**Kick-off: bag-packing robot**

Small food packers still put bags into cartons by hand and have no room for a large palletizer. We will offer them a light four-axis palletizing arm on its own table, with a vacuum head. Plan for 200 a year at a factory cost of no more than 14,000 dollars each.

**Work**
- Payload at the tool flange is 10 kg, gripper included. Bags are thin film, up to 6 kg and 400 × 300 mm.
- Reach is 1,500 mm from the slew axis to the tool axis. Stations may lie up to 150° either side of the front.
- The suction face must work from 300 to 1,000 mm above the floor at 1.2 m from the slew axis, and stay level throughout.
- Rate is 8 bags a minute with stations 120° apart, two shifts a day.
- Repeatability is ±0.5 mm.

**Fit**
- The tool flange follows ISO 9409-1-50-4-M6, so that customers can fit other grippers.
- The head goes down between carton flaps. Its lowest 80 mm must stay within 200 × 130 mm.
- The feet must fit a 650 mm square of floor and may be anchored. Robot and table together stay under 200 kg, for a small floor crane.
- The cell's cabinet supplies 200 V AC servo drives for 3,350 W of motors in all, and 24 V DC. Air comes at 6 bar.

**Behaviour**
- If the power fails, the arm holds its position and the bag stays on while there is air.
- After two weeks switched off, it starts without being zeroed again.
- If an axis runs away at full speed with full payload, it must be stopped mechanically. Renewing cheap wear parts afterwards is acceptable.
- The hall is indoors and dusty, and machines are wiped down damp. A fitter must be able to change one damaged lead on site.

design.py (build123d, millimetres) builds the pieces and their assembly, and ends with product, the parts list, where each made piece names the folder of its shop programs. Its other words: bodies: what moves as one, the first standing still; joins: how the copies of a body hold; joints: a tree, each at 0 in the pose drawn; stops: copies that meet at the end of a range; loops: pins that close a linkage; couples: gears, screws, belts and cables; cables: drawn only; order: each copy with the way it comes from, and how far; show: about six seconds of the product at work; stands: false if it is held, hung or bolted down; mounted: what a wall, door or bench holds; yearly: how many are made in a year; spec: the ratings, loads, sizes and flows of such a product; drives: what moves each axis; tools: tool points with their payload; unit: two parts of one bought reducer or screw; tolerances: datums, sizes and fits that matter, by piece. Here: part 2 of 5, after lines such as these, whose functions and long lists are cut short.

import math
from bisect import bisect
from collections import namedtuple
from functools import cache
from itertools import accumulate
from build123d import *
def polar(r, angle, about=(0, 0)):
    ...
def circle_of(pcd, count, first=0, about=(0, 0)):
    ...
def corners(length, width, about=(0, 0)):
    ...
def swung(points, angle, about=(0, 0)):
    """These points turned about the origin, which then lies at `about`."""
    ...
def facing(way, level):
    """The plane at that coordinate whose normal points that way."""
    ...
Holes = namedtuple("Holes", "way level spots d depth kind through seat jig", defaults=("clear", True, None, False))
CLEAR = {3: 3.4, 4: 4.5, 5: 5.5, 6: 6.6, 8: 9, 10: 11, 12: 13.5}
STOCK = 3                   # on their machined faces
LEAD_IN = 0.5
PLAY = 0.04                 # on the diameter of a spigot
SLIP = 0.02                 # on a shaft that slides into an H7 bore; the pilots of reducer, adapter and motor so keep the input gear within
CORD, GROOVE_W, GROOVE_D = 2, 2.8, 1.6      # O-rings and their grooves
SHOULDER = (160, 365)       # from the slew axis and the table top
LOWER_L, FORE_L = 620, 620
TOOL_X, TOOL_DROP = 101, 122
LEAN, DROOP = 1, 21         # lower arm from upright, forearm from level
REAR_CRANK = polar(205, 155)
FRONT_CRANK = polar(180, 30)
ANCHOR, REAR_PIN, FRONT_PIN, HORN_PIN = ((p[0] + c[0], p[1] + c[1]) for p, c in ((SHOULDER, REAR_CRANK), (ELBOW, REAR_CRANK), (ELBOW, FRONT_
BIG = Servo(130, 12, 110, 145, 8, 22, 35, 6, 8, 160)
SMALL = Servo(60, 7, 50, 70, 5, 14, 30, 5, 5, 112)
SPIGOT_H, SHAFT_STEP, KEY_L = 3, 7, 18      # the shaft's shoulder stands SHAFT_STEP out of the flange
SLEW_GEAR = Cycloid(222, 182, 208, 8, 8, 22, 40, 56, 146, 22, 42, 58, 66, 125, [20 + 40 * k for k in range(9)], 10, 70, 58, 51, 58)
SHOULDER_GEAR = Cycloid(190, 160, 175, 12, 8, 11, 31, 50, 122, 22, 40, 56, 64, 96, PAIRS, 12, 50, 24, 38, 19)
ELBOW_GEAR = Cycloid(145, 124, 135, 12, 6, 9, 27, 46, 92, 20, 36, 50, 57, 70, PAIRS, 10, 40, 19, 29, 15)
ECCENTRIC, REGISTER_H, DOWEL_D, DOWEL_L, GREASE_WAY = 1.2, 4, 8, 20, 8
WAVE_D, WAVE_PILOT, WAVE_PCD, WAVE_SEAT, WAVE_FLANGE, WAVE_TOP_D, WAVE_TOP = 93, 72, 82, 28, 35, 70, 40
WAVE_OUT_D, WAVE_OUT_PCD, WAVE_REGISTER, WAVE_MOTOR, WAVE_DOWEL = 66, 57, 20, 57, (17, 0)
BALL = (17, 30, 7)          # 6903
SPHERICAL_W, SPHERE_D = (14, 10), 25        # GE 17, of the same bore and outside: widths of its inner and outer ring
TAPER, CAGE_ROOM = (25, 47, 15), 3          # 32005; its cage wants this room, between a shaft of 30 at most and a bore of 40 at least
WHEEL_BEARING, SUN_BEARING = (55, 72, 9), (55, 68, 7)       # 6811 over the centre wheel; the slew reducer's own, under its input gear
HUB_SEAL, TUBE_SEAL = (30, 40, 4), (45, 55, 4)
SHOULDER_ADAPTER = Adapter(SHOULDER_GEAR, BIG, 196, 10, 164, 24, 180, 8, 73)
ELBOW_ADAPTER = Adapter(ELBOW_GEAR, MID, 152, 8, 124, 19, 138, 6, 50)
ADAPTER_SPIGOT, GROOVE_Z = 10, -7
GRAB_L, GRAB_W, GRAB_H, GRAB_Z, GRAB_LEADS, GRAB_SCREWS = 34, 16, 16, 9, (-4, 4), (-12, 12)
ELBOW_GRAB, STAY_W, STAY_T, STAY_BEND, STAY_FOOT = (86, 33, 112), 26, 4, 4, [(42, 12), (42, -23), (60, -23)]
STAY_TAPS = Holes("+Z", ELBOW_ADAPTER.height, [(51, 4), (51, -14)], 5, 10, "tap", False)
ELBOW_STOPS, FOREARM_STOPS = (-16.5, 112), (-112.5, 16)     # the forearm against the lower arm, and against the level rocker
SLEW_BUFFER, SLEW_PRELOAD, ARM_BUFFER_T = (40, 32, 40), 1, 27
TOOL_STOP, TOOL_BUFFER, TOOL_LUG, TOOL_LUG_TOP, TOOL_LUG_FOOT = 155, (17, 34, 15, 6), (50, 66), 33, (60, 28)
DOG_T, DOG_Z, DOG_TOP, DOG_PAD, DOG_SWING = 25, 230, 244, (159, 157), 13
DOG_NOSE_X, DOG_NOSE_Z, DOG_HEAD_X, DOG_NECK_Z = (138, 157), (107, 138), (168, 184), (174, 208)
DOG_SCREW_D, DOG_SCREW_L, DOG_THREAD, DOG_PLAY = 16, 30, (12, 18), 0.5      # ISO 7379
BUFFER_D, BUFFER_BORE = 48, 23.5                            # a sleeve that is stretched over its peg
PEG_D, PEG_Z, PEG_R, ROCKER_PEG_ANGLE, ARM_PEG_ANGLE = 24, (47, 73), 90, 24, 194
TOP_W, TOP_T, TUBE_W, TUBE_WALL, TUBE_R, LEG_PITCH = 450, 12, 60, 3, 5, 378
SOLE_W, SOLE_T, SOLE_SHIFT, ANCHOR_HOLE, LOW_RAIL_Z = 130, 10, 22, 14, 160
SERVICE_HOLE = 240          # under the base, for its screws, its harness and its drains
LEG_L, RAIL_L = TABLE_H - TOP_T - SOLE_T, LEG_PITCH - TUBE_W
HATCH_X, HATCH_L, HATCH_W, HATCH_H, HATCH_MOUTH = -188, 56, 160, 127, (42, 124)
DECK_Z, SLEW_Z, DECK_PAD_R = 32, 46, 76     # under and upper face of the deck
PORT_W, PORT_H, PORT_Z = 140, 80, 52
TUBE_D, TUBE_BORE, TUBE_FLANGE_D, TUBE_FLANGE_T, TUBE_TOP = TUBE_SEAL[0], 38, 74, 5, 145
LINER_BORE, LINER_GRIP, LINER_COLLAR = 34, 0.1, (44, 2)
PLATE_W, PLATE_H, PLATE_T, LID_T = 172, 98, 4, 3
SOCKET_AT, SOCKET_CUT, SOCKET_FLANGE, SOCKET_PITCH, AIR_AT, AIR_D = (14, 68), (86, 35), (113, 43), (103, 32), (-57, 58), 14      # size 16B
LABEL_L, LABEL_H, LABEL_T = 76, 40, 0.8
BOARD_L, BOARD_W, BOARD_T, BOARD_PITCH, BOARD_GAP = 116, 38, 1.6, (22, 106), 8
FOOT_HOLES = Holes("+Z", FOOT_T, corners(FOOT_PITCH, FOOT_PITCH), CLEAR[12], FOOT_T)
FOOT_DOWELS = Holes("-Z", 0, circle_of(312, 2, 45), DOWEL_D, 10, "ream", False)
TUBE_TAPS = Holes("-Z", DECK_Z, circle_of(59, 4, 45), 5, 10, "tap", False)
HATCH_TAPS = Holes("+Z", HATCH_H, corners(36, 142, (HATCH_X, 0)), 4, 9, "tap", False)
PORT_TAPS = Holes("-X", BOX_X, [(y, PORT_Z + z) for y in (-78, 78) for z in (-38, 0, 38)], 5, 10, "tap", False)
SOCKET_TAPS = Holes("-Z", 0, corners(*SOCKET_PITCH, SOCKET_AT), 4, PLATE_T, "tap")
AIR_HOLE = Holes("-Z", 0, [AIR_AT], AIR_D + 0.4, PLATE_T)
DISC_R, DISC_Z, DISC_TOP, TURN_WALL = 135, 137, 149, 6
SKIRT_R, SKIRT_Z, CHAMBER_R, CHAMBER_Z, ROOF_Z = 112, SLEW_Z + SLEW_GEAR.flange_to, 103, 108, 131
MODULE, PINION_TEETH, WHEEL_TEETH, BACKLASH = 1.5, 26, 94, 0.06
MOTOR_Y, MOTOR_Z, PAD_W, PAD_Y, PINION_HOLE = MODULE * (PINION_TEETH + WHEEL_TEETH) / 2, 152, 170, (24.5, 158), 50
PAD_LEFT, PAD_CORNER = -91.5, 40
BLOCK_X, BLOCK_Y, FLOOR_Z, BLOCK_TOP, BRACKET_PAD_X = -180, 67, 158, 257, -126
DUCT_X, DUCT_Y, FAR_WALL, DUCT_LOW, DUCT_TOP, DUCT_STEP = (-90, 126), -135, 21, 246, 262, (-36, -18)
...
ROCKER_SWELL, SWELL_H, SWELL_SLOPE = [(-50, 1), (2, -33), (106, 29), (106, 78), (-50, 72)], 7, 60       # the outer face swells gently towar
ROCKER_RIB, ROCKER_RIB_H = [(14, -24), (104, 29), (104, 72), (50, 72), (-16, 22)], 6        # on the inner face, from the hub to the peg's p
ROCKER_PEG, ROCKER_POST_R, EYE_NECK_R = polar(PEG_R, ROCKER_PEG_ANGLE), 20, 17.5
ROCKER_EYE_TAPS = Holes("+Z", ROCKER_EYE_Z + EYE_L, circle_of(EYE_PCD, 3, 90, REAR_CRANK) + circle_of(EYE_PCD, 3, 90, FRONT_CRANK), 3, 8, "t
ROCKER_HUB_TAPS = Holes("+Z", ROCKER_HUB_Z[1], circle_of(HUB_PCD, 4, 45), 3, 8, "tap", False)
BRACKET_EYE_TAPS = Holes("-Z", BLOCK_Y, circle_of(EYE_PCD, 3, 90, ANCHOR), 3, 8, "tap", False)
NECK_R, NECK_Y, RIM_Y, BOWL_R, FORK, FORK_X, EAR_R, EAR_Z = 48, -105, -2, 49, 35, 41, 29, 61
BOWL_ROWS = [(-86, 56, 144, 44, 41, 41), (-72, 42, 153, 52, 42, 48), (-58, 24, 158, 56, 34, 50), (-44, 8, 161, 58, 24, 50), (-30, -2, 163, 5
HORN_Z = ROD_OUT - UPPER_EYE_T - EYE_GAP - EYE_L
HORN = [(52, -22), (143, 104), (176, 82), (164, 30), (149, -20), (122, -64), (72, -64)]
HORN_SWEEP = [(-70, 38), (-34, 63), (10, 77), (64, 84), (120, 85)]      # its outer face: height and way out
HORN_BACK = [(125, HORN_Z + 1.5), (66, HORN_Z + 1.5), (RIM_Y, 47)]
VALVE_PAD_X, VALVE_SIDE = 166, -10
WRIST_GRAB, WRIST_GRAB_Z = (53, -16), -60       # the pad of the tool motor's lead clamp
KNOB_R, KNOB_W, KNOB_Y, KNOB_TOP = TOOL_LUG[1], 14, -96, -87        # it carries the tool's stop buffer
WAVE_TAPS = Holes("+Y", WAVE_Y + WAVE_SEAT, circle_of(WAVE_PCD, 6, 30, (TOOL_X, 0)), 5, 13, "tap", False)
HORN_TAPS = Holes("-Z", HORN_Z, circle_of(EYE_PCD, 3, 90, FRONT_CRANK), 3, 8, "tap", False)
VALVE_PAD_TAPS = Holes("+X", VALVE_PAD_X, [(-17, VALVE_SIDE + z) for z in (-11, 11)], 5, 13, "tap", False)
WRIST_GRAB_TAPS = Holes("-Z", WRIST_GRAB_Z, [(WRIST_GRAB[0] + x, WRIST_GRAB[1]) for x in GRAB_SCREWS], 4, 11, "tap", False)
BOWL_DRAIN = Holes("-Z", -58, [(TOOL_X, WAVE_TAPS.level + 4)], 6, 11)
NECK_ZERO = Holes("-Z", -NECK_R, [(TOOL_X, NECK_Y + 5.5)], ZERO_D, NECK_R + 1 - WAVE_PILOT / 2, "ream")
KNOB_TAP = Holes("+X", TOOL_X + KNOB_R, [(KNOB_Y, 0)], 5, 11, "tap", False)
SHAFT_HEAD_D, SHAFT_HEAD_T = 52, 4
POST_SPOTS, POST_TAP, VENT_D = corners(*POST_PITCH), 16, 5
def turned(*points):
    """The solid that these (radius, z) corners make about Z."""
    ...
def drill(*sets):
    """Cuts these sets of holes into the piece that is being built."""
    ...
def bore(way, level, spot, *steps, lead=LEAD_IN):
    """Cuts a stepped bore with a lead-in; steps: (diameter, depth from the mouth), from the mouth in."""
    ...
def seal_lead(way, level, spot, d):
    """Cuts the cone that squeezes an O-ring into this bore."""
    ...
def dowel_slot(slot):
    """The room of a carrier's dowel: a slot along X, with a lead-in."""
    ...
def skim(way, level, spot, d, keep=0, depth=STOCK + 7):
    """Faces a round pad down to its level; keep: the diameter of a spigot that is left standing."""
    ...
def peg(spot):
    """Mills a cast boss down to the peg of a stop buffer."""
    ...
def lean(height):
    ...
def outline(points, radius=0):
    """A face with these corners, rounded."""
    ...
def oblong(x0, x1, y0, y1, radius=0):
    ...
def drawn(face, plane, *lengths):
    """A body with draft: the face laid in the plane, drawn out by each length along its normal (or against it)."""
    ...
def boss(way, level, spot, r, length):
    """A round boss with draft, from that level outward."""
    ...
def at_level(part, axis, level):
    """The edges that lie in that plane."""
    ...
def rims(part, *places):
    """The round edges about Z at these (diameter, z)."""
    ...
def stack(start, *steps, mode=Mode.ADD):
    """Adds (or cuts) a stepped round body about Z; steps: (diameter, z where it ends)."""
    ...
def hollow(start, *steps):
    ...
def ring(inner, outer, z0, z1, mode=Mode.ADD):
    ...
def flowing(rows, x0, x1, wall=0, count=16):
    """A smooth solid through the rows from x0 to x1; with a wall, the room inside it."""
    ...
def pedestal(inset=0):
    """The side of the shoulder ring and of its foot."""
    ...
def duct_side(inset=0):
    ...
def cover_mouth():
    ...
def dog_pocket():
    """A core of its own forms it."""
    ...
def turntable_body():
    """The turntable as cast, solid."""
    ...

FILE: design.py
@cache
def turntable_rooms():
    """The gear chamber, the cable room, the shoulder's bore and the stop dog's pocket."""
    with BuildPart() as chamber:
        stack(SKIRT_Z - STOCK, (SLEW_GEAR.pilot - 2 * STOCK, CHAMBER_Z), (2 * CHAMBER_R, ROOF_Z))
        fillet(rims(chamber.part, (2 * CHAMBER_R, CHAMBER_Z), (2 * CHAMBER_R, ROOF_Z)), 4)
        with Locations((0, MOTOR_Y)):
            stack(CHAMBER_Z - 5, (PINION_HOLE, ROOF_Z))
    with BuildPart() as well:
        stack(ROOF_Z + 13, (2 * (DISC_R - TURN_WALL - 1), FLOOR_Z + 12))
        extrude(Pos(Z=ROOF_Z) * oblong(DUCT_X[0] + 6, DUCT_X[1] - 9, DUCT_Y + 14, FAR_WALL - TURN_WALL), 60, mode=Mode.INTERSECT)
        hollow(ROOF_Z, (WHEEL_BEARING[1] + 2 * TURN_WALL, WAY_TOP - 1))
        add(turned((0, TUBE_TOP), (TUBE_BORE / 2 + 1, TUBE_TOP), (TUBE_BORE / 2 + 1, WAY_TOP), (FAR_WALL - TURN_WALL - 1, WAY_TOP + 12), (0, WAY_TOP + 12)))
    with BuildPart() as cables:
        extrude(facing("-Y", FAR_WALL - TURN_WALL) * duct_side(TURN_WALL + 2), FAR_WALL - TURN_WALL - DUCT_Y - 13)
        extrude(facing("-Y", DUCT_Y + 14) * cover_mouth(), 14 + STOCK)
        for y, x in ((BLOCK_Y - 2 - TURN_WALL, PAD_LEFT - 4 - TURN_WALL), (FAR_WALL - TURN_WALL - 1, -78)):
            extrude(facing("-Y", y) * oblong(BLOCK_X + TURN_WALL + 1, x, FLOOR_Z + 10, BLOCK_TOP - TURN_WALL, 5), y + BLOCK_Y - BRACKET_WALL)
        extrude(facing("-Y", BRACKET_WALL + 1 - BLOCK_Y) * oblong(-118, -78, FLOOR_Z + 11, 221, 5), BRACKET_WALL + 25)
        extrude(facing("-Y", FAR_WALL - TURN_WALL - 0.5) * pedestal(TURN_WALL + 1), FAR_WALL + RING_FRONT - 2 * TURN_WALL - 1.5)
        add(well.part)
        add(boss("-Y", 2 * FAR_WALL, SHOULDER, RING_R, 100), mode=Mode.SUBTRACT)
        extrude(Plane.XZ * outline(DOG_HOUSE, 4), DOG_HOUSE_Y, both=True, mode=Mode.SUBTRACT)
        add(boss("-X", PEDESTAL_X, *DOG_SEAT.spots, DOG_BOSS / 2 + 1, PEDESTAL_X - DOG_BOSS_X), mode=Mode.SUBTRACT)
        add(boss("-Z", BLOCK_TOP, *LIFT_TAPS[1].spots, 13, 33), mode=Mode.SUBTRACT)
        x, y = LIFT_TAPS[1].spots[0]
        extrude(facing("-Y", y) * oblong(x - LIFT_RIB_W / 2, x + LIFT_RIB_W / 2, BLOCK_TOP - LIFT_RIB_H, BLOCK_TOP, 4), y + BLOCK_Y - BRACKET_WALL, mode=Mode.SUBTRACT)
    with BuildPart() as shoulder:
        add(boss("-Y", -RING_BACK + STOCK, SHOULDER, SHOULDER_GEAR.pilot / 2 - STOCK, RING_FRONT - RING_BACK + STOCK))
        add(boss("+Y", -RING_FRONT, SHOULDER, SHOULDER_GEAR.d / 2 - STOCK, RING_FRONT + RING_TAPS.level - STOCK))
    return chamber.part, cables.part, shoulder.part, dog_pocket()


def make_turntable():
    with BuildPart() as turntable:
        add(turntable_body())
        for room in turntable_rooms():
            add(room, mode=Mode.SUBTRACT)
        split(bisect_by=facing("+Z", SKIRT_Z))
        split(bisect_by=facing("+Y", DUCT_Y))
        bore("-Z", SKIRT_Z, (0, 0), (SLEW_GEAR.pilot, CHAMBER_Z - SKIRT_Z), lead=0)
        seal_lead("-Z", SKIRT_Z, (0, 0), SLEW_GEAR.pilot)
        bore("-Z", ROOF_Z, (0, 0), (WHEEL_BEARING[1], WHEEL_BEARING[2] + BEARING_FLOAT), (BEARING_RELIEF, SEAL_Z - ROOF_Z))
        bore("-Z", SEAL_Z, (0, 0), TUBE_SEAL[1:], (TUBE_D + 2, WAY_TOP - SEAL_Z))
        extrude(Pos(Z=MOTOR_Z) * oblong(PAD_LEFT, -PAD_LEFT, PAD_Y[0], PAD_Y[1] + 2 * PAD_CORNER, PAD_CORNER), 8, mode=Mode.SUBTRACT)
        bore("+Z", MOTOR_Z, (0, MOTOR_Y), (BIG.spigot, SPIGOT_H + 1), (PINION_HOLE - 2, MOTOR_Z - ROOF_Z + 1))
        bore("-Y", -RING_FRONT - 1, SHOULDER, (SHOULDER_GEAR.d + 2, RING_FRONT + 1 + RING_TAPS.level), lead=0)
        bore("-Y", RING_TAPS.level, SHOULDER, (SHOULDER_GEAR.pilot, 60), lead=0)
        skim("+Y", -RING_BACK, SHOULDER, 2 * RING_R)
        seal_lead("-Y", RING_TAPS.level, SHOULDER, SHOULDER_GEAR.pilot)
        seal_lead("+Y", -RING_BACK, SHOULDER, SHOULDER_GEAR.pilot)
        skim("+Y", BRANCH_TAP.level, BRANCH_AT, GLAND_PAD + 2)
        skim("+X", CONDUIT_TAP.level, CONDUIT_AT, GLAND_PAD - 2)
        extrude(facing("-Y", -BLOCK_Y) * oblong(BLOCK_X, BRACKET_PAD_X, 170, 280), STOCK + 1, mode=Mode.SUBTRACT)
        skim("+X", DOG_SEAT.level, *DOG_SEAT.spots, DOG_FACE, depth=STOCK + 1)
        bore("+X", DOG_SEAT.level, *DOG_SEAT.spots, (DOG_SEAT.d, DOG_SEAT.depth))
        drill(SLEW_TAPS, CLAMP_HOLES, SLEW_MOTOR_TAPS, GREASE_TAPS, RING_TAPS, RING_BACK_TAPS, COVER_TAPS, BRACKET_TAPS, BRACKET_DOWELS, CONDUIT_TAP, BRANCH_TAP)
        for taps in LIFT_TAPS:
            skim("+Z", taps.level, *taps.spots, LIFT_FACE)
        drill(*LIFT_TAPS, DOG_TAP, PAD_ZERO, RING_ZERO)
    return turntable.part


# ---------------------------------------------------------------- lower arm
def waisted(inset=0):
    """The arm's side: hub and head, joined by two hollow arcs."""
    a, b = WAIST_R + HUB_R, WAIST_R + HEAD_R
    x = (a * a - b * b + LOWER_L ** 2) / (2 * LOWER_L)
    centre, head = Vector(x, math.sqrt(a * a - x * x)), Vector(LOWER_L, 0)
    low, high = centre.normalized() * (HUB_R - inset), head + (centre - head).normalized() * (HEAD_R - inset)
    with BuildSketch() as side:
        with BuildLine():
            ThreePointArc(low, (inset - HUB_R, 0), (low.X, -low.Y))
            RadiusArc((low.X, -low.Y), (high.X, -high.Y), WAIST_R + inset)
            ThreePointArc((high.X, -high.Y), (LOWER_L + HEAD_R - inset, 0), high)
            RadiusArc(high, low, WAIST_R + inset)
        make_face()
    return side.sketch.face()


def arm_face(sunk=0):
    """The arm's sloping outer face; its normal points into the arm."""
    return Plane((0, 0, ARM_FACE[0] - sunk), z_dir=(ARM_FACE[1] - ARM_FACE[0], 0, -LOWER_L))


def pear(grown=0):
    """The pocket in the arm's head."""
    big, small = HEAD_POCKET_R + grown, PEAR_R + grown
    turn = math.degrees(math.acos((PEAR_R - HEAD_POCKET_R) / PEAR_L))
    top, low = (LOWER_L, 0), (LOWER_L - PEAR_L, 0)
    with BuildSketch() as shape:
        with BuildLine():
            ThreePointArc(polar(big, -turn, top), polar(big, 0, top), polar(big, turn, top))
            Line(polar(big, turn, top), polar(small, turn, low))
            ThreePointArc(polar(small, turn, low), polar(small, 180, low), polar(small, -turn, low))
            Line(polar(small, -turn, low), polar(big, -turn, top))
        make_face()
    return shape.sketch.face()


def arm_tail():
    """Its gusset passes over the reducer's screws. A core forms it, so that it needs no draft."""
    (x0, x1), (inner, outer), (z0, z1) = TAIL_X, TAIL_R, TAIL_Z
    with BuildSketch() as plan:
        add(outline([(x0, -outer), (x1, -outer), (x1, -inner), (TAIL_FAN[1], -TAIL_ROOT), (TAIL_FAN[0], -TAIL_ROOT), (x0, -inner)]))
        fillet([v for v in plan.vertices() if abs(v.Y + inner) < 1e-3], 8)
    with BuildSketch() as side:
        add(outline([(-outer, z1), (-outer, z0), (-inner, z0), (-inner, TAIL_WEB_Z), (-TAIL_ROOT, TAIL_WEB_Z), (-TAIL_ROOT, TAIL_GUSSET[0][1]), *((-r, z) for r, z in TAIL_GUSSET)]))
        fillet(side.vertices().sort_by_distance((-inner, TAIL_WEB_Z, 0))[0], 3)
    with BuildPart() as tail:
        extrude(Pos(Z=z0) * plan.sketch.face(), ARM_FACE[0] - z0)
        extrude(Plane.YZ * side.sketch.face(), HUB_R, both=True, mode=Mode.INTERSECT)
    return tail.part


@cache
def lower_arm_body():
    """The lower arm as cast, solid."""
    with BuildPart() as body:
        add(drawn(waisted(), facing("+Z", ARM_PARTING), 55, ARM_BACK - ARM_PARTING))
        split(bisect_by=arm_face())
        fillet(body.faces().filter_by(GeomType.PLANE).sort_by(Axis.Z)[-1].edges(), ARM_EDGE - 2)
        fillet(at_level(body.part, "Z", ARM_BACK), ARM_EDGE)
        for spot, r, seat, register in (((0, 0), HUB_R, ARM_SEAT, SHOULDER_GEAR.register), ((LOWER_L, 0), HEAD_R, ELBOW_SEAT, ELBOW_GEAR.register)):
            add(boss("-Z", ARM_BACK + ARM_EDGE + 2, spot, r - 1.5, ARM_BACK + ARM_EDGE + 2 + STOCK - seat))
            add(boss("-Z", seat, spot, register / 2 + STOCK, REGISTER_H + STOCK))
        add(boss("-Z", ARM_BACK + 1, ARM_EXIT, GLAND_PAD / 2, ARM_BACK + 1 + STOCK - ARM_EXIT_TAP.level))
        add(boss("-Z", ARM_BACK + 1, ARM_PEG, PEG_D / 2 + STOCK, ARM_BACK + 1 + STOCK - PEG_Z[0]))
        add(arm_tail())
    return body.part


@cache
def lower_arm_room():
    """The cable way, and the two pockets."""
    with BuildPart() as way:
        extrude(Pos(Z=ARM_BACK + ARM_WALL) * waisted(ARM_WALL + 0.5), 70)
        split(bisect_by=arm_face(ARM_WALL))
        fillet(way.edges().filter_by(lambda e: e.length > 100), 4)
        split(bisect_by=facing("+X", 30))
        split(bisect_by=facing("-X", LOWER_L - 40))
        extrude(Pos(Z=ARM_BACK) * pear(ARM_WALL), 70, mode=Mode.SUBTRACT)
        extrude(Pos(Z=PEAR_FLOOR + 1) * oblong(LOWER_L - PEAR_L - PEAR_R - 12, LOWER_L - PEAR_L, -18, 18), 17)
    with BuildPart() as room:
        add(way.part)
        stack(HUB_FLOOR + STOCK, (2 * HUB_POCKET_R, ARM_FACE[0] + 5))
        extrude(Pos(Z=PEAR_FLOOR) * pear(), ARM_FACE[0] + 5 - PEAR_FLOOR)
        with Locations((LOWER_L, 0)):
            stack(HEAD_FLOOR + STOCK, (2 * HEAD_POCKET_R - 2, PEAR_FLOOR + 1))
        with Locations(ARM_EXIT):
            stack(ARM_EXIT_TAP.level - STOCK, (GLAND_CORE, ARM_BACK + ARM_WALL + 2))
    return room.part

def make_lower_arm():
    with BuildPart() as arm:
        add(lower_arm_body())
        add(lower_arm_room(), mode=Mode.SUBTRACT)
        skim("-Z", ARM_SEAT, (0, 0), 2 * HUB_R + 2, keep=SHOULDER_GEAR.register)
        skim("-Z", ELBOW_SEAT, (LOWER_L, 0), 2 * HEAD_R + 2, keep=ELBOW_GEAR.register)
        skim("-Z", ARM_EXIT_TAP.level, ARM_EXIT, GLAND_PAD + 2)
        ring(*HUB_SEAT, HUB_FLOOR, HUB_FLOOR + STOCK + 1, Mode.SUBTRACT)
        skim("+Z", HEAD_FLOOR, (LOWER_L, 0), STUB_D + 2, depth=STOCK + 1)
        peg(ARM_PEG)
        add([dowel_slot(HUB_SLOT), dowel_slot(HEAD_SLOT)], mode=Mode.SUBTRACT)
        drill(HUB_HOLES, HEAD_HOLES, HUB_GREASE_TAP, HOLDER_HOLE, ARM_EXIT_TAP, ARM_EARTH_TAP, *TAIL_TAPS, TAIL_ZERO, PEG_ZERO, HEAD_GREASE_WAY, HEAD_GREASE_TAP)
        bore("+Z", HEAD_FLOOR, (LOWER_L, 0), (STUB_HOLE.d, STUB_HOLE.depth))
    return arm.part


# ---------------------------------------------------------------- forearm
def drum(spot, r, z0, z1, edge=0):
    """A round body with draft both ways from z = 0."""
    with BuildPart() as solid:
        add(turned((0, z0), (r - lean(-z0), z0), (r, 0), (r - lean(z1), z1), (0, z1)))
        if edge:
            fillet(at_level(solid.part, "Z", z0) + at_level(solid.part, "Z", z1), edge)
    return Pos(*spot) * solid.part


def fore_lug(first, last, foot):
    """A stop lug that rises from that level. Its flanks touch a buffer whose peg stands at the first or at the last angle."""
    touch = math.degrees(math.asin((BUFFER_D / 2 - lean(PEG_Z[0] - foot)) / PEG_R))
    (inner, outer), a, b = FORE_LUG_R, first + touch, last - touch
    with BuildSketch() as side:
        with BuildLine():
            Polyline(polar(inner, a), polar(outer, a), polar(outer, b), polar(inner, b))
            ThreePointArc(polar(inner, b), polar(inner, (a + b) / 2), polar(inner, a))
        make_face()
        fillet(side.vertices(), 3)
    return drawn(side.sketch.face(), facing("+Z", foot), FORE_LUG_TOP - foot)


@cache
def forearm_body():
    """The forearm as cast, solid."""
    folded, stretched = (90 - LEAN + ARM_PEG_ANGLE + DROOP - stop for stop in ELBOW_STOPS)
    lowered, raised = (ROCKER_PEG_ANGLE - stop for stop in FOREARM_STOPS)
    with BuildPart() as body:
        add(flowing(FORE_ROWS, FORE_ROWS[0][0], FORE_L))
        add(Rot(Z=180) * drum((0, 0), BARREL_R + 0.5, BARREL_Z[0] - STOCK, BARREL_Z[1], 2))
        add(drum((FORE_L, 0), TIP_R, TIP_Z[0] - STOCK, TIP_Z[1] + STOCK))
        for spot in FORE_PORTS:
            add(boss("-Z", -12, spot, GLAND_PAD / 2 - 1, STOCK - FORE_PORT_Z - 12))
        for pad in FORE_PADS:
            add(drawn(oblong(*pad, 3), Plane.XY, FORE_PAD_W / 2, -FORE_PAD_W / 2))
        add(fore_lug(folded - 360, raised, 20))
        add(fore_lug(lowered, stretched, 0))
        add(drawn(Rot(Z=FORE_ZERO_ANGLE) * oblong(BARREL_R - 10, PEG_R + 9, -9, 9, 8), Plane.XY, BARREL_Z[1]))
    return body.part


@cache
def forearm_rooms():
    """The cable way and the two bores."""
    with BuildPart() as way:
        add(flowing(FORE_ROWS, *FORE_ROOM, wall=FORE_WALL, count=13))
        for spot in FORE_PORTS:
            with Locations(spot):
                stack(FORE_PORT_Z - STOCK, (GLAND_CORE, 0))
    with BuildPart() as barrel:
        stack(BARREL_Z[0] - STOCK, (BARREL_CORE, BARREL_TAPS.level + STOCK), (ELBOW_GEAR.d - 2 * STOCK + 2, BARREL_Z[1]))
    with BuildPart() as tip:
        with Locations((FORE_L, 0)):
            stack(TIP_Z[0] - STOCK, (HUB_SEAL[1] - 2 * STOCK, TIP_Z[1] + STOCK))
    return way.part, barrel.part, tip.part


def make_forearm():
    with BuildPart() as forearm:
        add(forearm_body())
        for room in forearm_rooms():
            add(room, mode=Mode.SUBTRACT)
        bore("+Z", BARREL_Z[1] + 1, (0, 0), (ELBOW_GEAR.d + 2, BARREL_Z[1] + 1 - BARREL_TAPS.level), lead=0)
        bore("+Z", BARREL_TAPS.level, (0, 0), (ELBOW_GEAR.pilot, 60), lead=0)
        skim("-Z", BARREL_Z[0], (0, 0), 2 * BARREL_R + 3)
        seal_lead("+Z", BARREL_TAPS.level, (0, 0), ELBOW_GEAR.pilot)
        seal_lead("-Z", BARREL_Z[0], (0, 0), ELBOW_GEAR.pilot)
        skim("-Z", TIP_Z[0], (FORE_L, 0), 2 * TIP_R + 2)
        skim("+Z", TIP_Z[1], (FORE_L, 0), 2 * TIP_R + 2)
        bore("-Z", TIP_Z[0], (FORE_L, 0), (TAPER[1], TIP_CUPS[1] - TIP_Z[0]), (HUB_SEAL[1], TIP_Z[1] - TIP_Z[0]))
        for spot in FORE_PORTS:
            skim("-Z", FORE_PORT_Z, spot, GLAND_PAD)
        drill(BARREL_TAPS, BARREL_BACK_TAPS, BARREL_CLAMP_HOLES, FORE_PORT_TAPS, TIP_TAPS, FORE_ZERO)
    return forearm.part


# ---------------------------------------------------------------- rocker
def eye_bore(way, level, spot, lip=EYE_LIP):
    """The seat of a rod pivot's bearings."""
    bore(way, level, spot, (BALL[1], EYE_L - lip), (EYE_THROAT, EYE_L))


def rocker_side():
    r = EYE_R - 2
    with BuildSketch() as side:
        with BuildLine():
            ThreePointArc(polar(r, 112, FRONT_CRANK), ROCKER_WAIST[0], polar(r, 75, REAR_CRANK))
            Line(polar(r, 75, REAR_CRANK), polar(r, 247, REAR_CRANK))
            ThreePointArc(polar(r, 247, REAR_CRANK), ROCKER_WAIST[1], polar(ROCKER_HUB_R - 3, 235))
            Line(polar(ROCKER_HUB_R - 3, 235), polar(ROCKER_HUB_R - 3, 312))
            ThreePointArc(polar(ROCKER_HUB_R - 3, 312), ROCKER_WAIST[2], polar(r, 295, FRONT_CRANK))
            Line(polar(r, 295, FRONT_CRANK), polar(r, 112, FRONT_CRANK))
        make_face()
    return side.sketch.face()


@cache
def rocker_body():
    """The rocker as cast; its mould parts at its inner face."""
    z0, z1 = ROCKER_Z
    with BuildPart() as plate:
        add(drawn(rocker_side(), facing("+Z", z0), z1 - z0))
        fillet(plate.faces().sort_by(Axis.Z)[-1].edges().filter_by(GeomType.CIRCLE), 4)
    with BuildPart() as swell:
        add(drawn(outline(ROCKER_SWELL, 20), facing("+Z", z0), z1 - z0 - 1))
        extrude(swell.faces().sort_by(Axis.Z)[-1], SWELL_H + 1, taper=SWELL_SLOPE)
        fillet(at_level(swell.part, "Z", z1 + SWELL_H), 12)
    with BuildPart() as body:
        add(plate.part)
        add(swell.part)
        with Locations((0, 0, z0)):
            add(drum((0, 0), ROCKER_HUB_R + 0.5, ROCKER_HUB_Z[0] - STOCK - z0, ROCKER_HUB_Z[1] + STOCK - z0))
            for spot in (REAR_CRANK, FRONT_CRANK):
                add(boss("+Z", 0, spot, EYE_R + 0.5, ROCKER_EYE_Z + EYE_L + STOCK - z0))
                add(boss("-Z", 0, spot, EYE_NECK_R, z0 + STOCK - ROCKER_EYE_Z))
            add(drawn(outline(ROCKER_WEDGE, 3), Plane.XY, z1 - z0 - 2))
            add(drawn(outline(ROCKER_RIB, 8), Plane.XY, -ROCKER_RIB_H))
            add(drum(ROCKER_PEG, ROCKER_POST_R + 0.5, PEG_Z[1] - STOCK - z0, 12))
        add(boss("-Z", PEG_Z[1], ROCKER_PEG, PEG_D / 2 + STOCK, PEG_Z[1] + STOCK - PEG_Z[0]))
    return body.part


def rocker_pocket():
    return outline([(-125, 52), (-50, 13), (-28, 46), (-14, 72), (-105, 79)], 5)


@cache
def rocker_room():
    """A pocket in the inner face."""
    with BuildPart() as pocket:
        extrude(Pos(Z=ROCKER_Z[0]) * rocker_pocket(), ROCKER_Z[1] - ROCKER_Z[0] - ROCKER_WEB)
        fillet(at_level(pocket.part, "Z", ROCKER_Z[1] - ROCKER_WEB), 3)
    return pocket.part


def make_rocker():
    with BuildPart() as rocker:
        add(rocker_body())
        add(rocker_room(), mode=Mode.SUBTRACT)
        skim("-Z", ROCKER_HUB_Z[0], (0, 0), 2 * ROCKER_HUB_R + 3)
        skim("+Z", ROCKER_HUB_Z[1], (0, 0), 2 * ROCKER_HUB_R + 3)
        bore("+Z", ROCKER_HUB_Z[1], (0, 0), (TAPER[1], ROCKER_HUB_Z[1] - HUB_CUPS[0]), (HUB_SEAL[1], ROCKER_HUB_Z[1] - ROCKER_HUB_Z[0]))
        for spot, lip in ROCKER_EYES:
            skim("-Z", ROCKER_EYE_Z, spot, 2 * EYE_R + 3)
            skim("+Z", ROCKER_EYE_Z + EYE_L, spot, 2 * EYE_R + 3)
            eye_bore("+Z", ROCKER_EYE_Z + EYE_L, spot, lip)
        peg(ROCKER_PEG)
        drill(ROCKER_EYE_TAPS, ROCKER_HUB_TAPS)
    return rocker.part


# ---------------------------------------------------------------- wrist
def bowl_section(y, rear, front, half, rear_r, front_r):
    """A level cut through the bowl; its ends are pointed by the draft."""
    point = 1.5 * lean(half)
    with BuildSketch(facing("-Y", y)) as cut:
        Polygon((rear, 0), (rear + point, -half), (front - point, -half), (front, 0), (front - point, half), (rear + point, half), align=None)
        fillet([v for v in cut.vertices() if abs(v.Y) > 1 and v.X < TOOL_X], rear_r)
        fillet([v for v in cut.vertices() if abs(v.X - front + point) < 1e-3], front_r)
    return cut.sketch.face()


def horn_side():
    return outline(HORN, 14)


@cache
def wrist_body():
    """The wrist as cast, solid, and the horn with all that lies between it and the mould's parting."""
    with BuildSketch() as waste:
        with BuildLine():
            sweep_line = Spline(*HORN_SWEEP, tangents=((1, 1.1), (1, 0)))
            Polyline(sweep_line @ 1, (HORN_SWEEP[-1][0], 110), (HORN_SWEEP[0][0], 110), sweep_line @ 0)
        make_face()
    with BuildPart() as horn:
        add(drawn(horn_side(), Plane.XY, 100))
        extrude(facing("+X", 0) * waste.sketch.face(), 250, dir=(1, 0, 0), mode=Mode.SUBTRACT)
        fillet(horn.faces().filter_by(GeomType.EXTRUSION)[0].edges(), 4)
    with BuildPart() as body:
        loft([bowl_section(*row) for row in BOWL_ROWS])
        add(Pos(TOOL_X, NECK_Y - STOCK) * Rot(-90, 0, 0) * turned((0, 0), (NECK_R, 0), (NECK_R, 40), (0, 40)))
        add(Rot(Z=90) * drum((0, 0), EAR_R + 1, -EAR_Z - STOCK, EAR_Z + STOCK))
        add(horn.part)
        add(boss("+Z", 0, FRONT_CRANK, EYE_R + 1.8, HORN_Z + EYE_L + STOCK))
        add(drawn(oblong(TOOL_X + BOWL_R + 1, VALVE_PAD_X + STOCK, -30, RIM_Y - 3, 3), Plane.XY, VALVE_SIDE + 21, VALVE_SIDE - 21))
        add(drawn(outline(corners(GRAB_L + 4, GRAB_W + 4, WRIST_GRAB), 4), Plane.XY, WRIST_GRAB_Z - STOCK))
        add(drawn(oblong(TOOL_X + NECK_R - 6, KNOB_TAP.level + STOCK, NECK_Y - STOCK - 1, KNOB_TOP, 2), Plane.XY, KNOB_W / 2, -KNOB_W / 2))
    return body.part


@cache
def wrist_room():
    """The bowl, the fork and the space over the rim."""
    with BuildPart() as over:
        extrude(facing("+X", FORK_X - 5) * outline([*HORN_BACK, (RIM_Y, -30), (HORN_BACK[0][0], -30)]), 160)
        add(boss("+Z", HORN_Z - STOCK, FRONT_CRANK, EYE_R + 0.5, 10), mode=Mode.SUBTRACT)
    with BuildPart() as room:
        with Locations(Pos(TOOL_X, 0) * Rot(-90, 0, 0)):
            stack(NECK_Y - STOCK, (WAVE_PILOT - 2 * STOCK, WAVE_TAPS.level + STOCK), (2 * BOWL_R, RIM_Y + 1))
        extrude(facing("-Y", 45) * oblong(-45, FORK_X, -FORK - 2, FORK + 2, 5), 125)
        for way in "+-":
            add(boss(way + "Z", int(way + "1") * (FORK - STOCK), (0, 0), EAR_R - 8, 8), mode=Mode.SUBTRACT)
        add(over.part)
    return room.part


def make_wrist():
    with BuildPart() as wrist:
        add(wrist_body())
        add(wrist_room(), mode=Mode.SUBTRACT)
        split(bisect_by=facing("+Y", NECK_Y))
        skim("+Y", WAVE_TAPS.level, (TOOL_X, 0), WAVE_D + 2, depth=STOCK + 1)
        bore("+Y", WAVE_TAPS.level, (TOOL_X, 0), (WAVE_PILOT, WAVE_TAPS.level - NECK_Y))
        extrude(Pos(Z=-FORK) * oblong(-EAR_R, EAR_R, -EAR_R, EAR_R), 2 * FORK, mode=Mode.SUBTRACT)
        skim("+Z", EAR_Z, (0, 0), 2 * EAR_R + 3)
        skim("-Z", -EAR_Z, (0, 0), 2 * EAR_R + 3)
        bore("+Z", EAR_Z, (0, 0), (HUB_SEAL[0], EAR_Z), (TAPER[0], 2 * EAR_Z))
        skim("+Z", HORN_Z + EYE_L, FRONT_CRANK, 2 * EYE_R + 4)
        skim("-Z", HORN_Z, FRONT_CRANK, 2 * EYE_R + 3)
        eye_bore("-Z", HORN_Z, FRONT_CRANK)
        extrude(facing("+X", VALVE_PAD_X) * oblong(-35, 0, VALVE_SIDE - 25, VALVE_SIDE + 25), STOCK + 1, mode=Mode.SUBTRACT)
        skim("-Z", WRIST_GRAB_Z, WRIST_GRAB, GRAB_L + 8)
        skim("+X", KNOB_TAP.level, *KNOB_TAP.spots, 32)
        drill(WAVE_TAPS, HORN_TAPS, VALVE_PAD_TAPS, WRIST_GRAB_TAPS, BOWL_DRAIN, NECK_ZERO, KNOB_TAP)
    return wrist.part


# ---------------------------------------------------------------- table
def plain(spots, d, thickness, level=None):
    """Through holes in a plate that lies on z = 0."""
    return Holes("+Z", thickness if level is None else level, spots, d, thickness)


TOP_DOWELS = Holes("+Z", TOP_T, FOOT_DOWELS.spots, DOWEL_D, TOP_T, "ream")


def make_table_top():
    with BuildPart() as top:
        extrude(oblong(-TOP_W / 2, TOP_W / 2, -TOP_W / 2, TOP_W / 2, 8), TOP_T)
        drill(plain(FOOT_HOLES.spots, FOOT_HOLES.d, TOP_T), plain([(0, 0)], SERVICE_HOLE, TOP_T), TOP_DOWELS)
    return top.part


TUBE_VENT = Holes("+X", TUBE_W / 2, [(0, TUBE_W / 2)], VENT_D, TUBE_WALL + 1)


def make_table_tube(length):
    """A leg or a rail, with a vent for welding."""
    with BuildPart() as tube:
        with BuildSketch():
            RectangleRounded(TUBE_W, TUBE_W, TUBE_R)
            RectangleRounded(TUBE_W - 2 * TUBE_WALL, TUBE_W - 2 * TUBE_WALL, TUBE_R - TUBE_WALL, mode=Mode.SUBTRACT)
        extrude(amount=length)
        drill(TUBE_VENT)
    return tube.part


def make_table_leg():
    return make_table_tube(LEG_L)


def make_table_rail():
    return make_table_tube(RAIL_L)


def make_table_sole():
    with BuildPart() as sole:
        extrude(oblong(-SOLE_W / 2, SOLE_W / 2, -SOLE_W / 2, SOLE_W / 2, 10), SOLE_T)
        drill(plain([(SOLE_W / 2 - 24, SOLE_W / 2 - 24)], ANCHOR_HOLE, SOLE_T))
    return sole.part


# ---------------------------------------------------------------- covers and fittings of base and turntable
def plate_blank():
    with BuildPart() as plate:
        extrude(oblong(-PLATE_W / 2, PLATE_W / 2, PORT_Z - PLATE_H / 2, PORT_Z + PLATE_H / 2, 4), PLATE_T)
        extrude(Pos(*SOCKET_AT) * oblong(-SOCKET_CUT[0] / 2, SOCKET_CUT[0] / 2, -SOCKET_CUT[1] / 2, SOCKET_CUT[1] / 2, 2), PLATE_T, mode=Mode.SUBTRACT)
        drill(plain(PORT_TAPS.spots, CLEAR[5], PLATE_T), AIR_HOLE)
    return plate.part


def make_connector_plate():
    with BuildPart() as plate:
        add(plate_blank())
        drill(SOCKET_TAPS)
    return plate.part


STANDOFF_HOLES = plain(corners(*BOARD_PITCH, (HATCH_X, 0)), 4.2, LID_T)


def make_hatch_lid():
    with BuildPart() as lid:
        extrude(Pos(HATCH_X, 0) * oblong(-HATCH_L / 2 + 1, HATCH_L / 2 - 1, -HATCH_W / 2 + 1, HATCH_W / 2 - 1, 6), LID_T)
        drill(plain(HATCH_TAPS.spots, CLEAR[4], LID_T), STANDOFF_HOLES)
    return lid.part


BOARD_HOLES = plain(corners(*BOARD_PITCH), 3.2, BOARD_T)
CELL_X, CELL_Y, CELL_PEGS = 9, 6.5, ((6, -2.75), (-6, -49.23))      # the plus ends of the two cell holders, Keystone 2460, and their fixing holes
CELL_HOLES = plain([(side * CELL_X + x, CELL_Y + y) for side in (-1, 1) for x, y in CELL_PEGS], 2.64, BOARD_T)


def make_battery_board():
    with BuildPart() as board:
        extrude(oblong(-BOARD_W / 2, BOARD_W / 2, -BOARD_L / 2, BOARD_L / 2), BOARD_T)
        drill(BOARD_HOLES, CELL_HOLES)
    return board.part


def make_cable_cover():
    with BuildPart() as cover:
        extrude(outline(COVER, 4), COVER_T)
        drill(plain(COVER_TAPS.spots, CLEAR[4], COVER_T))
    return cover.part


def make_rating_plate():
    with BuildPart() as plate:
        extrude(oblong(-LABEL_L / 2, LABEL_L / 2, -LABEL_H / 2, LABEL_H / 2, 3), LABEL_T)
    return plate.part


def make_stop_buffer():
    with BuildPart() as buffer:
        ring(BUFFER_BORE, BUFFER_D, 0, PEG_Z[1] - PEG_Z[0])
    return buffer.part


ARM_BUFFER = (TAIL_R[1] - TAIL_R[0] - 1, TAIL_Z[1] - TAIL_Z[0] - 1, ARM_BUFFER_T)
SLEW_BUFFER_HOLE = Holes("+Z", SLEW_BUFFER[2], [(0, 0)], CLEAR[6], SLEW_BUFFER[2], seat=(11, 30))
ARM_BUFFER_HOLE = Holes("+Z", ARM_BUFFER_T, [(0, 0)], CLEAR[5], ARM_BUFFER_T, seat=(10.5, 21))


def make_buffer_block(size, hole):
    with BuildPart() as block:
        Box(*size, align=(Align.CENTER, Align.CENTER, Align.MIN))
        drill(hole)
    return block.part


def make_slew_buffer():
    return make_buffer_block(SLEW_BUFFER, SLEW_BUFFER_HOLE)


def make_shoulder_buffer():
    return make_buffer_block(ARM_BUFFER, ARM_BUFFER_HOLE)


TOOL_BUFFER_HOLE = Holes("+Z", TOOL_BUFFER[3], [(0, 0)], CLEAR[5], TOOL_BUFFER[3], seat=(10.5, 3))


def make_tool_buffer():
    """A boot over the knob of the wrist's neck, whose front lies on z = 0."""
    height, width, reach, cap = TOOL_BUFFER
    with BuildPart() as boot:
        extrude(Pos(Z=-reach) * oblong(-height / 2, height / 2, -width / 2, width / 2), reach + cap)
        extrude(Pos(Z=-reach) * oblong(-height / 2 - 1, height / 2 + 1, -KNOB_W / 2 - 0.2, KNOB_W / 2 + 0.2), reach, mode=Mode.SUBTRACT)
        drill(TOOL_BUFFER_HOLE)
    return boot.part


DOG_EYE = Holes("+X", DOG_HEAD_X[1], [(DOG_Z, 0)], DOG_SCREW_D, DOG_HEAD_X[1] - DOG_HEAD_X[0], "ream")
DOG_BUFFER_TAP = Holes("+Z", DOG_T / 2, [DOG_PAD], 6, DOG_T, "tap")


def dog_side():
    (x0, x1), (z0, z1), (x2, x3) = DOG_NOSE_X, DOG_NOSE_Z, DOG_HEAD_X
    with BuildSketch() as side:
        add(outline([(x0, z0), (x1, z0), (x1, z1), (x3, z1), (x3, DOG_TOP), (x2, DOG_TOP), (x2, DOG_NECK_Z[1]), (x0, DOG_NECK_Z[0])]))
        fillet([v for v in side.vertices() if z0 < v.Y < DOG_TOP], 5)
    return side.sketch.face()


def make_stop_dog():
    with BuildPart() as dog:
        extrude(dog_side(), DOG_T / 2, both=True)
        drill(DOG_EYE, DOG_BUFFER_TAP)
    return dog.part


TUBE_HOLES = Holes("-Z", -TUBE_FLANGE_T, TUBE_TAPS.spots, CLEAR[5], TUBE_FLANGE_T)
TUBE_GROOVE_Z = 9


def make_cable_tube():
    top = TUBE_TOP - DECK_Z
    with BuildPart() as tube:
        stack(-TUBE_FLANGE_T, (TUBE_FLANGE_D, 0), (TUBE_D - PLAY, top))
        hollow(-TUBE_FLANGE_T, (TUBE_BORE, top))
        chamfer(rims(tube.part, (TUBE_BORE, -TUBE_FLANGE_T)), 2)
        chamfer(rims(tube.part, (TUBE_BORE, top), (TUBE_D - PLAY, top), (TUBE_FLANGE_D, -TUBE_FLANGE_T)), 1)
        ring(TUBE_D - 2 * GROOVE_D, TUBE_FLANGE_D, TUBE_GROOVE_Z, TUBE_GROOVE_Z + GROOVE_W, Mode.SUBTRACT)
        drill(TUBE_HOLES)
    return tube.part


def make_tube_liner():
    """It keeps the twisting cables off the steel."""
    seat, collar = TUBE_BORE + LINER_GRIP, TUBE_TOP - DECK_Z
    top = collar + LINER_COLLAR[1]
    with BuildPart() as liner:
        stack(-TUBE_FLANGE_T, (seat, collar), (LINER_COLLAR[0], top))
        hollow(-TUBE_FLANGE_T, (LINER_BORE, top))
        chamfer(rims(liner.part, (LINER_BORE, top)), 2)
        chamfer(rims(liner.part, (LINER_BORE, -TUBE_FLANGE_T)), 1)
        chamfer(rims(liner.part, (seat, -TUBE_FLANGE_T)), LEAD_IN)
    return liner.part


# ---------------------------------------------------------------- slew gearing
def gear_outline(teeth):
    """Involute teeth of 20 degrees; a tooth lies on +x. They are hobbed and case-hardened, and their flanks are not ground"""
    pitch_r = MODULE * teeth / 2
    base_r, tip_r, root_r = pitch_r * math.cos(math.radians(20)), pitch_r + MODULE, pitch_r - 1.25 * MODULE
    involute = lambda r: math.tan(a := math.acos(min(base_r / r, 1))) - a
    half = lambda r: math.degrees((math.pi * MODULE / 2 - BACKLASH) / (2 * pitch_r) + involute(pitch_r) - involute(r))
    radii, edges = (root_r, (max(root_r, base_r) + tip_r) / 2, tip_r), []
    for k in range(teeth):
        at = 360 * k / teeth
        rising, falling = ([polar(r, at + side * half(r)) for r in radii] for side in (-1, 1))
        edges += [Edge.make_three_point_arc(*rising), Edge.make_three_point_arc(rising[2], polar(tip_r, at), falling[2]), Edge.make_three_point_arc(*falling[::-1]),
                  Edge.make_three_point_arc(falling[0], polar(root_r, at + 180 / teeth), polar(root_r, at + 360 / teeth - half(root_r)))]
    return Face(Wire(edges))


def key_depth(motor):
    """How far from the axis a hub's keyway reaches, DIN 6885."""
    return motor.shaft / 2 + motor.key / 2 - 0.2


def keyway(motor, z0, z1):
    extrude(Pos(Z=z0) * oblong(0, key_depth(motor), -motor.key / 2, motor.key / 2), z1 - z0, mode=Mode.SUBTRACT)


def pinion_blank():
    with BuildPart() as blank:
        stack(0, (MODULE * (PINION_TEETH + 2), PINION_W), (PINION_HUB, PINION_L))
        hollow(0, (PINION_BORE, PINION_L))
        chamfer(rims(blank.part, (PINION_BORE, PINION_L), (PINION_HUB, PINION_L)), LEAD_IN)
    return blank.part

def make_slew_pinion():
    with BuildPart() as pinion:
        add(pinion_blank())
        extrude(gear_outline(PINION_TEETH), PINION_L, mode=Mode.INTERSECT)
        keyway(BIG, 0, PINION_L)
    return pinion.part


def wheel_blank():
    top = WHEEL_HUB_Z + WHEEL_BEARING[2]
    with BuildPart() as blank:
        stack(-WHEEL_SINK, (MODULE * (WHEEL_TEETH + 2), WHEEL_W - WHEEL_SINK), (WHEEL_SHOULDER, WHEEL_HUB_Z), (WHEEL_BEARING[0], top))
        hollow(-WHEEL_SINK, (WHEEL_SEAT, 0), (SUN_BORE, top))
        chamfer(rims(blank.part, (WHEEL_SEAT, -WHEEL_SINK), (WHEEL_BEARING[0], top), (SUN_BORE, top)), LEAD_IN)
    return blank.part


def make_centre_wheel():
    with BuildPart() as wheel:
        add(wheel_blank())
        extrude(Pos(Z=-WHEEL_SINK) * gear_outline(WHEEL_TEETH), WHEEL_SINK + WHEEL_HUB_Z + WHEEL_BEARING[2], mode=Mode.INTERSECT)
        drill(WHEEL_HOLES)
    return wheel.part


def make_end_disc():
    """Clamps the pinion, the rocker's bearings and the wrist's to their shafts."""
    with BuildPart() as disc:
        ring(CLEAR[8], DISC_D, 0, DISC_T)
        chamfer(rims(disc.part, (DISC_D, DISC_T)), LEAD_IN)
    return disc.part


# ---------------------------------------------------------------- motor adapters
def motor_taps(motor, level):
    return Holes("+Z", level, circle_of(motor.pcd, 4, 45), motor.screw, {8: 15, 6: 14, 5: 11}[motor.screw], "tap", False)


def adapter_holes(a):
    """Its own screws, the motor's, and the two grease ports beside the motor's flange."""
    return plain(circle_of(a.pcd, 6), CLEAR[a.screw], a.flange_t), motor_taps(a.motor, a.height), Holes("+Z", a.height, circle_of(2 * a.plug_r, 2, 90), 6, a.height + ADAPTER_SPIGOT, "tap")


def make_motor_adapter(a, *more):
    spigot = a.gear.pilot - SLIP
    with BuildPart() as adapter:
        stack(-ADAPTER_SPIGOT, (spigot, 0), (a.d, a.flange_t), (a.hub_d, a.height))
        hollow(-ADAPTER_SPIGOT, (a.motor.spigot, a.height))
        chamfer(rims(adapter.part, (spigot, -ADAPTER_SPIGOT), (a.d, a.flange_t), (a.hub_d, a.height), (a.motor.spigot, a.height)), LEAD_IN)
        ring(a.gear.pilot - 2 * GROOVE_D, a.d, GROOVE_Z, GROOVE_Z + GROOVE_W, Mode.SUBTRACT)
        drill(*adapter_holes(a), *more)
    return adapter.part


def make_shoulder_adapter():
    return make_motor_adapter(SHOULDER_ADAPTER)


def make_elbow_adapter():
    return make_motor_adapter(ELBOW_ADAPTER, STAY_TAPS)


STAY_H, STAY_FLAT = ELBOW_GRAB[2] + GRAB_L / 2 + 2, ELBOW_GRAB[1] - STAY_T - STAY_BEND
ELBOW_GRAB_TAPS = Holes("+Y", ELBOW_GRAB[1], [(ELBOW_GRAB[0], ELBOW_GRAB[2] + z) for z in GRAB_SCREWS], 4, STAY_T, "tap")


def stay_side(end):
    """The clamp stay's outline, from its foot to that end."""
    x0, x1, neck = ELBOW_GRAB[0] - STAY_W / 2, ELBOW_GRAB[0] + STAY_W / 2, STAY_FOOT[0][1]
    return outline([*STAY_FOOT, (x1, 0), (x1, end), (x0, end), (x0, neck)])


def make_clamp_stay():
    y = ELBOW_GRAB[1]
    with BuildPart() as stay:
        with BuildSketch(Plane.YZ) as side:
            add(outline([(-y, 0), (y, 0), (y, STAY_H), (y - STAY_T, STAY_H), (y - STAY_T, STAY_T), (-y, STAY_T)]))
            fillet(side.vertices().sort_by_distance((y, 0))[0], STAY_BEND + STAY_T)
            fillet(side.vertices().sort_by_distance((y - STAY_T, STAY_T))[0], STAY_BEND)
        extrude(amount=ELBOW_GRAB[0] + STAY_W)
        extrude(stay_side(y), STAY_H, mode=Mode.INTERSECT)
        drill(plain(STAY_TAPS.spots, CLEAR[5], STAY_T), ELBOW_GRAB_TAPS)
    return stay.part


TOOL_ADAPTER_H = WAVE_MOTOR - WAVE_FLANGE
TOOL_ADAPTER_HOLES = plain(circle_of(WAVE_PCD, 6), CLEAR[5], TOOL_ADAPTER_H), motor_taps(SMALL, TOOL_ADAPTER_H)


def make_tool_adapter():
    with BuildPart() as adapter:
        stack(0, (WAVE_D, TOOL_ADAPTER_H))
        hollow(0, (WAVE_TOP_D + PLAY, WAVE_TOP - WAVE_FLANGE + 0.5), (SMALL.spigot, TOOL_ADAPTER_H))
        chamfer(rims(adapter.part, (WAVE_TOP_D + PLAY, 0), (SMALL.spigot, TOOL_ADAPTER_H), (WAVE_D, TOOL_ADAPTER_H)), LEAD_IN)
        drill(*TOOL_ADAPTER_HOLES)
    return adapter.part


# ---------------------------------------------------------------- pivots
STUB_GROOVE_Z = -5.5
STUB_END = HUB_CUPS[1] - HEAD_FLOOR - 0.5
STUB_HOLES = plain([polar(ELBOW_GEAR.out_pcd / 2, a) for a in ELBOW_GEAR.out_angles], CLEAR[10], STUB_T)
STUB_TAP = Holes("+Z", STUB_END, [(0, 0)], 8, 18, "tap", False)
SHAFT_TAP = Holes("-Z", 3 - EAR_Z, [(0, 0)], 8, 18, "tap", False)


def make_stub_shaft():
    spigot = STUB_HOLE.d - PLAY
    with BuildPart() as shaft:
        stack(-STUB_SPIGOT_L, (spigot, 0), (STUB_D, STUB_T), (HUB_SEAL[0], HUB_CUPS[0] - HEAD_FLOOR), (TAPER[0], STUB_END))
        chamfer(rims(shaft.part, (spigot, -STUB_SPIGOT_L), (STUB_D, STUB_T), (HUB_SEAL[0], HUB_CUPS[0] - HEAD_FLOOR)), LEAD_IN)
        chamfer(rims(shaft.part, (TAPER[0], STUB_END)), SHAFT_LEAD)
        ring(STUB_HOLE.d - 2 * GROOVE_D, STUB_D, STUB_GROOVE_Z, STUB_GROOVE_Z + GROOVE_W, Mode.SUBTRACT)
        drill(STUB_HOLES, STUB_TAP)
    return shaft.part


def make_wrist_shaft():
    neck, top, tip = HUB_SEAL[0] - SLIP, EAR_Z + 0.5, SHAFT_TAP.level
    with BuildPart() as shaft:
        stack(tip, (TAPER[0] - SLIP, TIP_CUPS[0]), (TAPER[0], TIP_CUPS[1]), (neck, top), (SHAFT_HEAD_D, top + SHAFT_HEAD_T))
        chamfer(rims(shaft.part, (TAPER[0] - SLIP, tip)), SHAFT_LEAD)
        chamfer(rims(shaft.part, (neck, TIP_CUPS[1])), LEAD_IN)
        chamfer(rims(shaft.part, (SHAFT_HEAD_D, top + SHAFT_HEAD_T)), 2)
        drill(SHAFT_TAP)
    return shaft.part


def make_cone_spacer(length, spare=0):
    with BuildPart() as spacer:
        stack(0, (SPACER_D, SPACER_END), (SPACER_PILOT, length - SPACER_END), (SPACER_D, length + spare))
        hollow(0, (SPACER_BORE, length + spare))
        chamfer(rims(spacer.part, (SPACER_BORE, 0), (SPACER_PILOT, SPACER_END), (SPACER_PILOT, length - SPACER_END)), LEAD_IN)
        chamfer(rims(spacer.part, (SPACER_BORE, length + spare)), LEAD_IN + spare)
    return spacer.part


HUB_SPACER, TIP_SPACER = (cups[1] - cups[0] - 2 * TAPER[2] for cups in (HUB_CUPS, TIP_CUPS))


def make_hub_spacer():
    return make_cone_spacer(HUB_SPACER)


def make_tip_spacer():
    return make_cone_spacer(TIP_SPACER)


def make_ear_spacer():
    length = FORK + TIP_CUPS[0]
    with BuildPart() as spacer:
        ring(SPACER_BORE, HUB_SEAL[0], 0, length)
        chamfer(rims(spacer.part, (HUB_SEAL[0], length), (SPACER_BORE, length)), LEAD_IN)
    return spacer.part


HUB_CAP_HOLES = plain(circle_of(HUB_PCD, 4, 45), CLEAR[3], HUB_CAP_T)
PIVOT_CAP_HOLES = plain(circle_of(EYE_PCD, 3, 90), CLEAR[3], EYE_CAP_T)
PIVOT_REACH, REAR_REACH = EYE_L - EYE_LIP - 2 * BALL[2], EYE_L - REAR_LIP - SPHERICAL_W[1]


def make_hub_cap():
    with BuildPart() as cap:
        stack(-CAP_REACH[0], (TAPER[1] - 0.1, 0), (HUB_CAP_D, HUB_CAP_T))
        hollow(-CAP_REACH[0], (HUB_SEAL[1], HUB_CAP_T - HUB_CAP_SKIN))
        chamfer(rims(cap.part, (TAPER[1] - 0.1, -CAP_REACH[0]), (HUB_CAP_D, HUB_CAP_T)), LEAD_IN)
        drill(HUB_CAP_HOLES)
    return cap.part


def make_tip_ring():
    with BuildPart() as cap:
        stack(-CAP_REACH[1], (TAPER[1] - 0.1, 0), (HUB_CAP_D, HUB_CAP_T))
        hollow(-CAP_REACH[1], (HUB_SEAL[1] + 1, CAGE_ROOM + 1 - CAP_REACH[1]), (HUB_SEAL[1] - 3, HUB_CAP_T - HUB_SEAL[2]), (HUB_SEAL[1], HUB_CAP_T))
        chamfer(rims(cap.part, (TAPER[1] - 0.1, -CAP_REACH[1]), (HUB_CAP_D, HUB_CAP_T), (HUB_SEAL[1], HUB_CAP_T)), LEAD_IN)
        drill(HUB_CAP_HOLES)
    return cap.part


def make_eye_cap(reach):
    with BuildPart() as cap:
        stack(-reach, (BALL[1] - 0.1, 0), (2 * EYE_R, EYE_CAP_T))
        hollow(-reach, (EYE_THROAT, EYE_CAP_T - PIVOT_CAP_SKIN))
        chamfer(rims(cap.part, (BALL[1] - 0.1, -reach), (2 * EYE_R, EYE_CAP_T)), LEAD_IN)
        drill(PIVOT_CAP_HOLES)
    return cap.part


def make_pivot_cap():
    return make_eye_cap(PIVOT_REACH)


def make_rear_cap():
    return make_eye_cap(REAR_REACH)


def make_guide_ring():
    """It keeps the rear rod from rolling on its spherical bearings."""
    spigot = EYE_THROAT + GUIDE_GRIP
    with BuildPart() as guide:
        stack(-GUIDE_T, (GUIDE_D, 0), (spigot, GUIDE_SPIGOT))
        hollow(-GUIDE_T, (GUIDE_BORE, GUIDE_SPIGOT))
        chamfer(rims(guide.part, (spigot, GUIDE_SPIGOT)), LEAD_IN)
    return guide.part


PIN_SEAT = EYE_GAP + EYE_LIP
PIN_END = PIN_SEAT + 2 * BALL[2] - 0.3


def make_rod_pin():
    pilot = PIN_PILOT - SLIP
    with BuildPart() as pin:
        stack(0.5 - PIN_PILOT_L, (pilot, 0), (PIN_COLLAR, PIN_SEAT), (BALL[0], PIN_END))
        hollow(-PIN_PILOT_L, (PIN_BORE, PIN_END))
        chamfer(rims(pin.part, (pilot, 0.5 - PIN_PILOT_L), (BALL[0], PIN_END)), LEAD_IN)
    return pin.part


# ---------------------------------------------------------------- levelling linkage
def pin_holes(way, level, spot, thickness):
    """A rod pin's pilot hole and its screw's thread."""
    return Holes(way, level, [spot], PIN_PILOT, PIN_PILOT_L, "ream", False, jig=True), Holes(way, level, [spot], 10, thickness, "tap")


def pin_seat(pilot, thread):
    drill(pilot, thread)
    bore(pilot.way, pilot.level, *pilot.spots, (pilot.d, pilot.depth))


ANCHOR_PIN_HOLES, ROCKER_PIN_HOLES = pin_holes("-Z", 0, (0, 0), ROD_T), pin_holes("+Z", ROD_T, (LOWER_L, 0), ROD_T)
EYE_PIN_HOLES = pin_holes("+Z", UPPER_EYE_T / 2, (0, 0), UPPER_EYE_T)


def make_rear_rod():
    """From the anchor pin at the origin to the rocker's pin; cranked to clear the shoulder."""
    with BuildPart() as rod:
        with BuildSketch():
            with BuildLine():
                middle = FilletPolyline((0, 0), (ROD_KNEE, ROD_CRANK), (LOWER_L - ROD_KNEE, ROD_CRANK), (LOWER_L, 0), radius=ROD_W)
                offset(middle, ROD_W / 2)
            make_face()
            Circle(EYE_R - 1)
        extrude(amount=ROD_T)
        fillet(rod.edges().filter_by(Axis.Z).filter_by(lambda e: math.hypot(e.center().X, e.center().Y) < EYE_R), 25)
        pin_seat(*ANCHOR_PIN_HOLES)
        pin_seat(*ROCKER_PIN_HOLES)
    return rod.part


UPPER_L = FORE_L - 2 * UPPER_SOCKET
ROD_VENT = Holes("+X", UPPER_D / 2, [(0, UPPER_L / 2)], 3, UPPER_WALL + 1)


def make_upper_rod():
    with BuildPart() as rod:
        ring(UPPER_D - 2 * UPPER_WALL, UPPER_D, 0, UPPER_L)
        drill(ROD_VENT)
    return rod.part


EYE_SOCKET = Holes("+X", EYE_R, [(0, 0)], UPPER_D + 0.1, EYE_R - UPPER_SOCKET)


def eye_blank():
    with BuildPart() as blank:
        stack(-UPPER_EYE_T / 2, (2 * EYE_R, UPPER_EYE_T / 2))
        chamfer(blank.edges().filter_by(GeomType.CIRCLE), 1)
    return blank.part


def make_rod_eye():
    with BuildPart() as eye:
        add(eye_blank())
        drill(EYE_SOCKET)
        pin_seat(*EYE_PIN_HOLES)
    return eye.part


def bracket_side():
    with BuildSketch() as side:
        add(outline(BRACKET))
        with Locations(ANCHOR):
            Circle(EYE_R + 0.5)
        fillet([v for v in side.vertices() if v.Y < 200], 6)
        fillet([v for v in side.vertices() if 200 < v.Y < 420], 40)
    return side.sketch.face()


def make_anchor_bracket():
    with BuildPart() as bracket:
        extrude(Pos(Z=BLOCK_Y) * bracket_side(), BRACKET_T)
        eye_bore("-Z", BLOCK_Y, ANCHOR, REAR_LIP)
        drill(BRACKET_HOLES, BRACKET_SOCKETS, BRACKET_EYE_TAPS)
    return bracket.part


# ---------------------------------------------------------------- tool flange and vacuum head
def tool_lug():
    """It stands opposite to the buffer, and its flanks lie flat on it at either stop."""
    flank = swung([(x, -TOOL_BUFFER[1] / 2) for x in TOOL_LUG], 180 - TOOL_STOP)
    return outline(swung(flank + [(x, -y) for x, y in flank[::-1]], 180), 2)
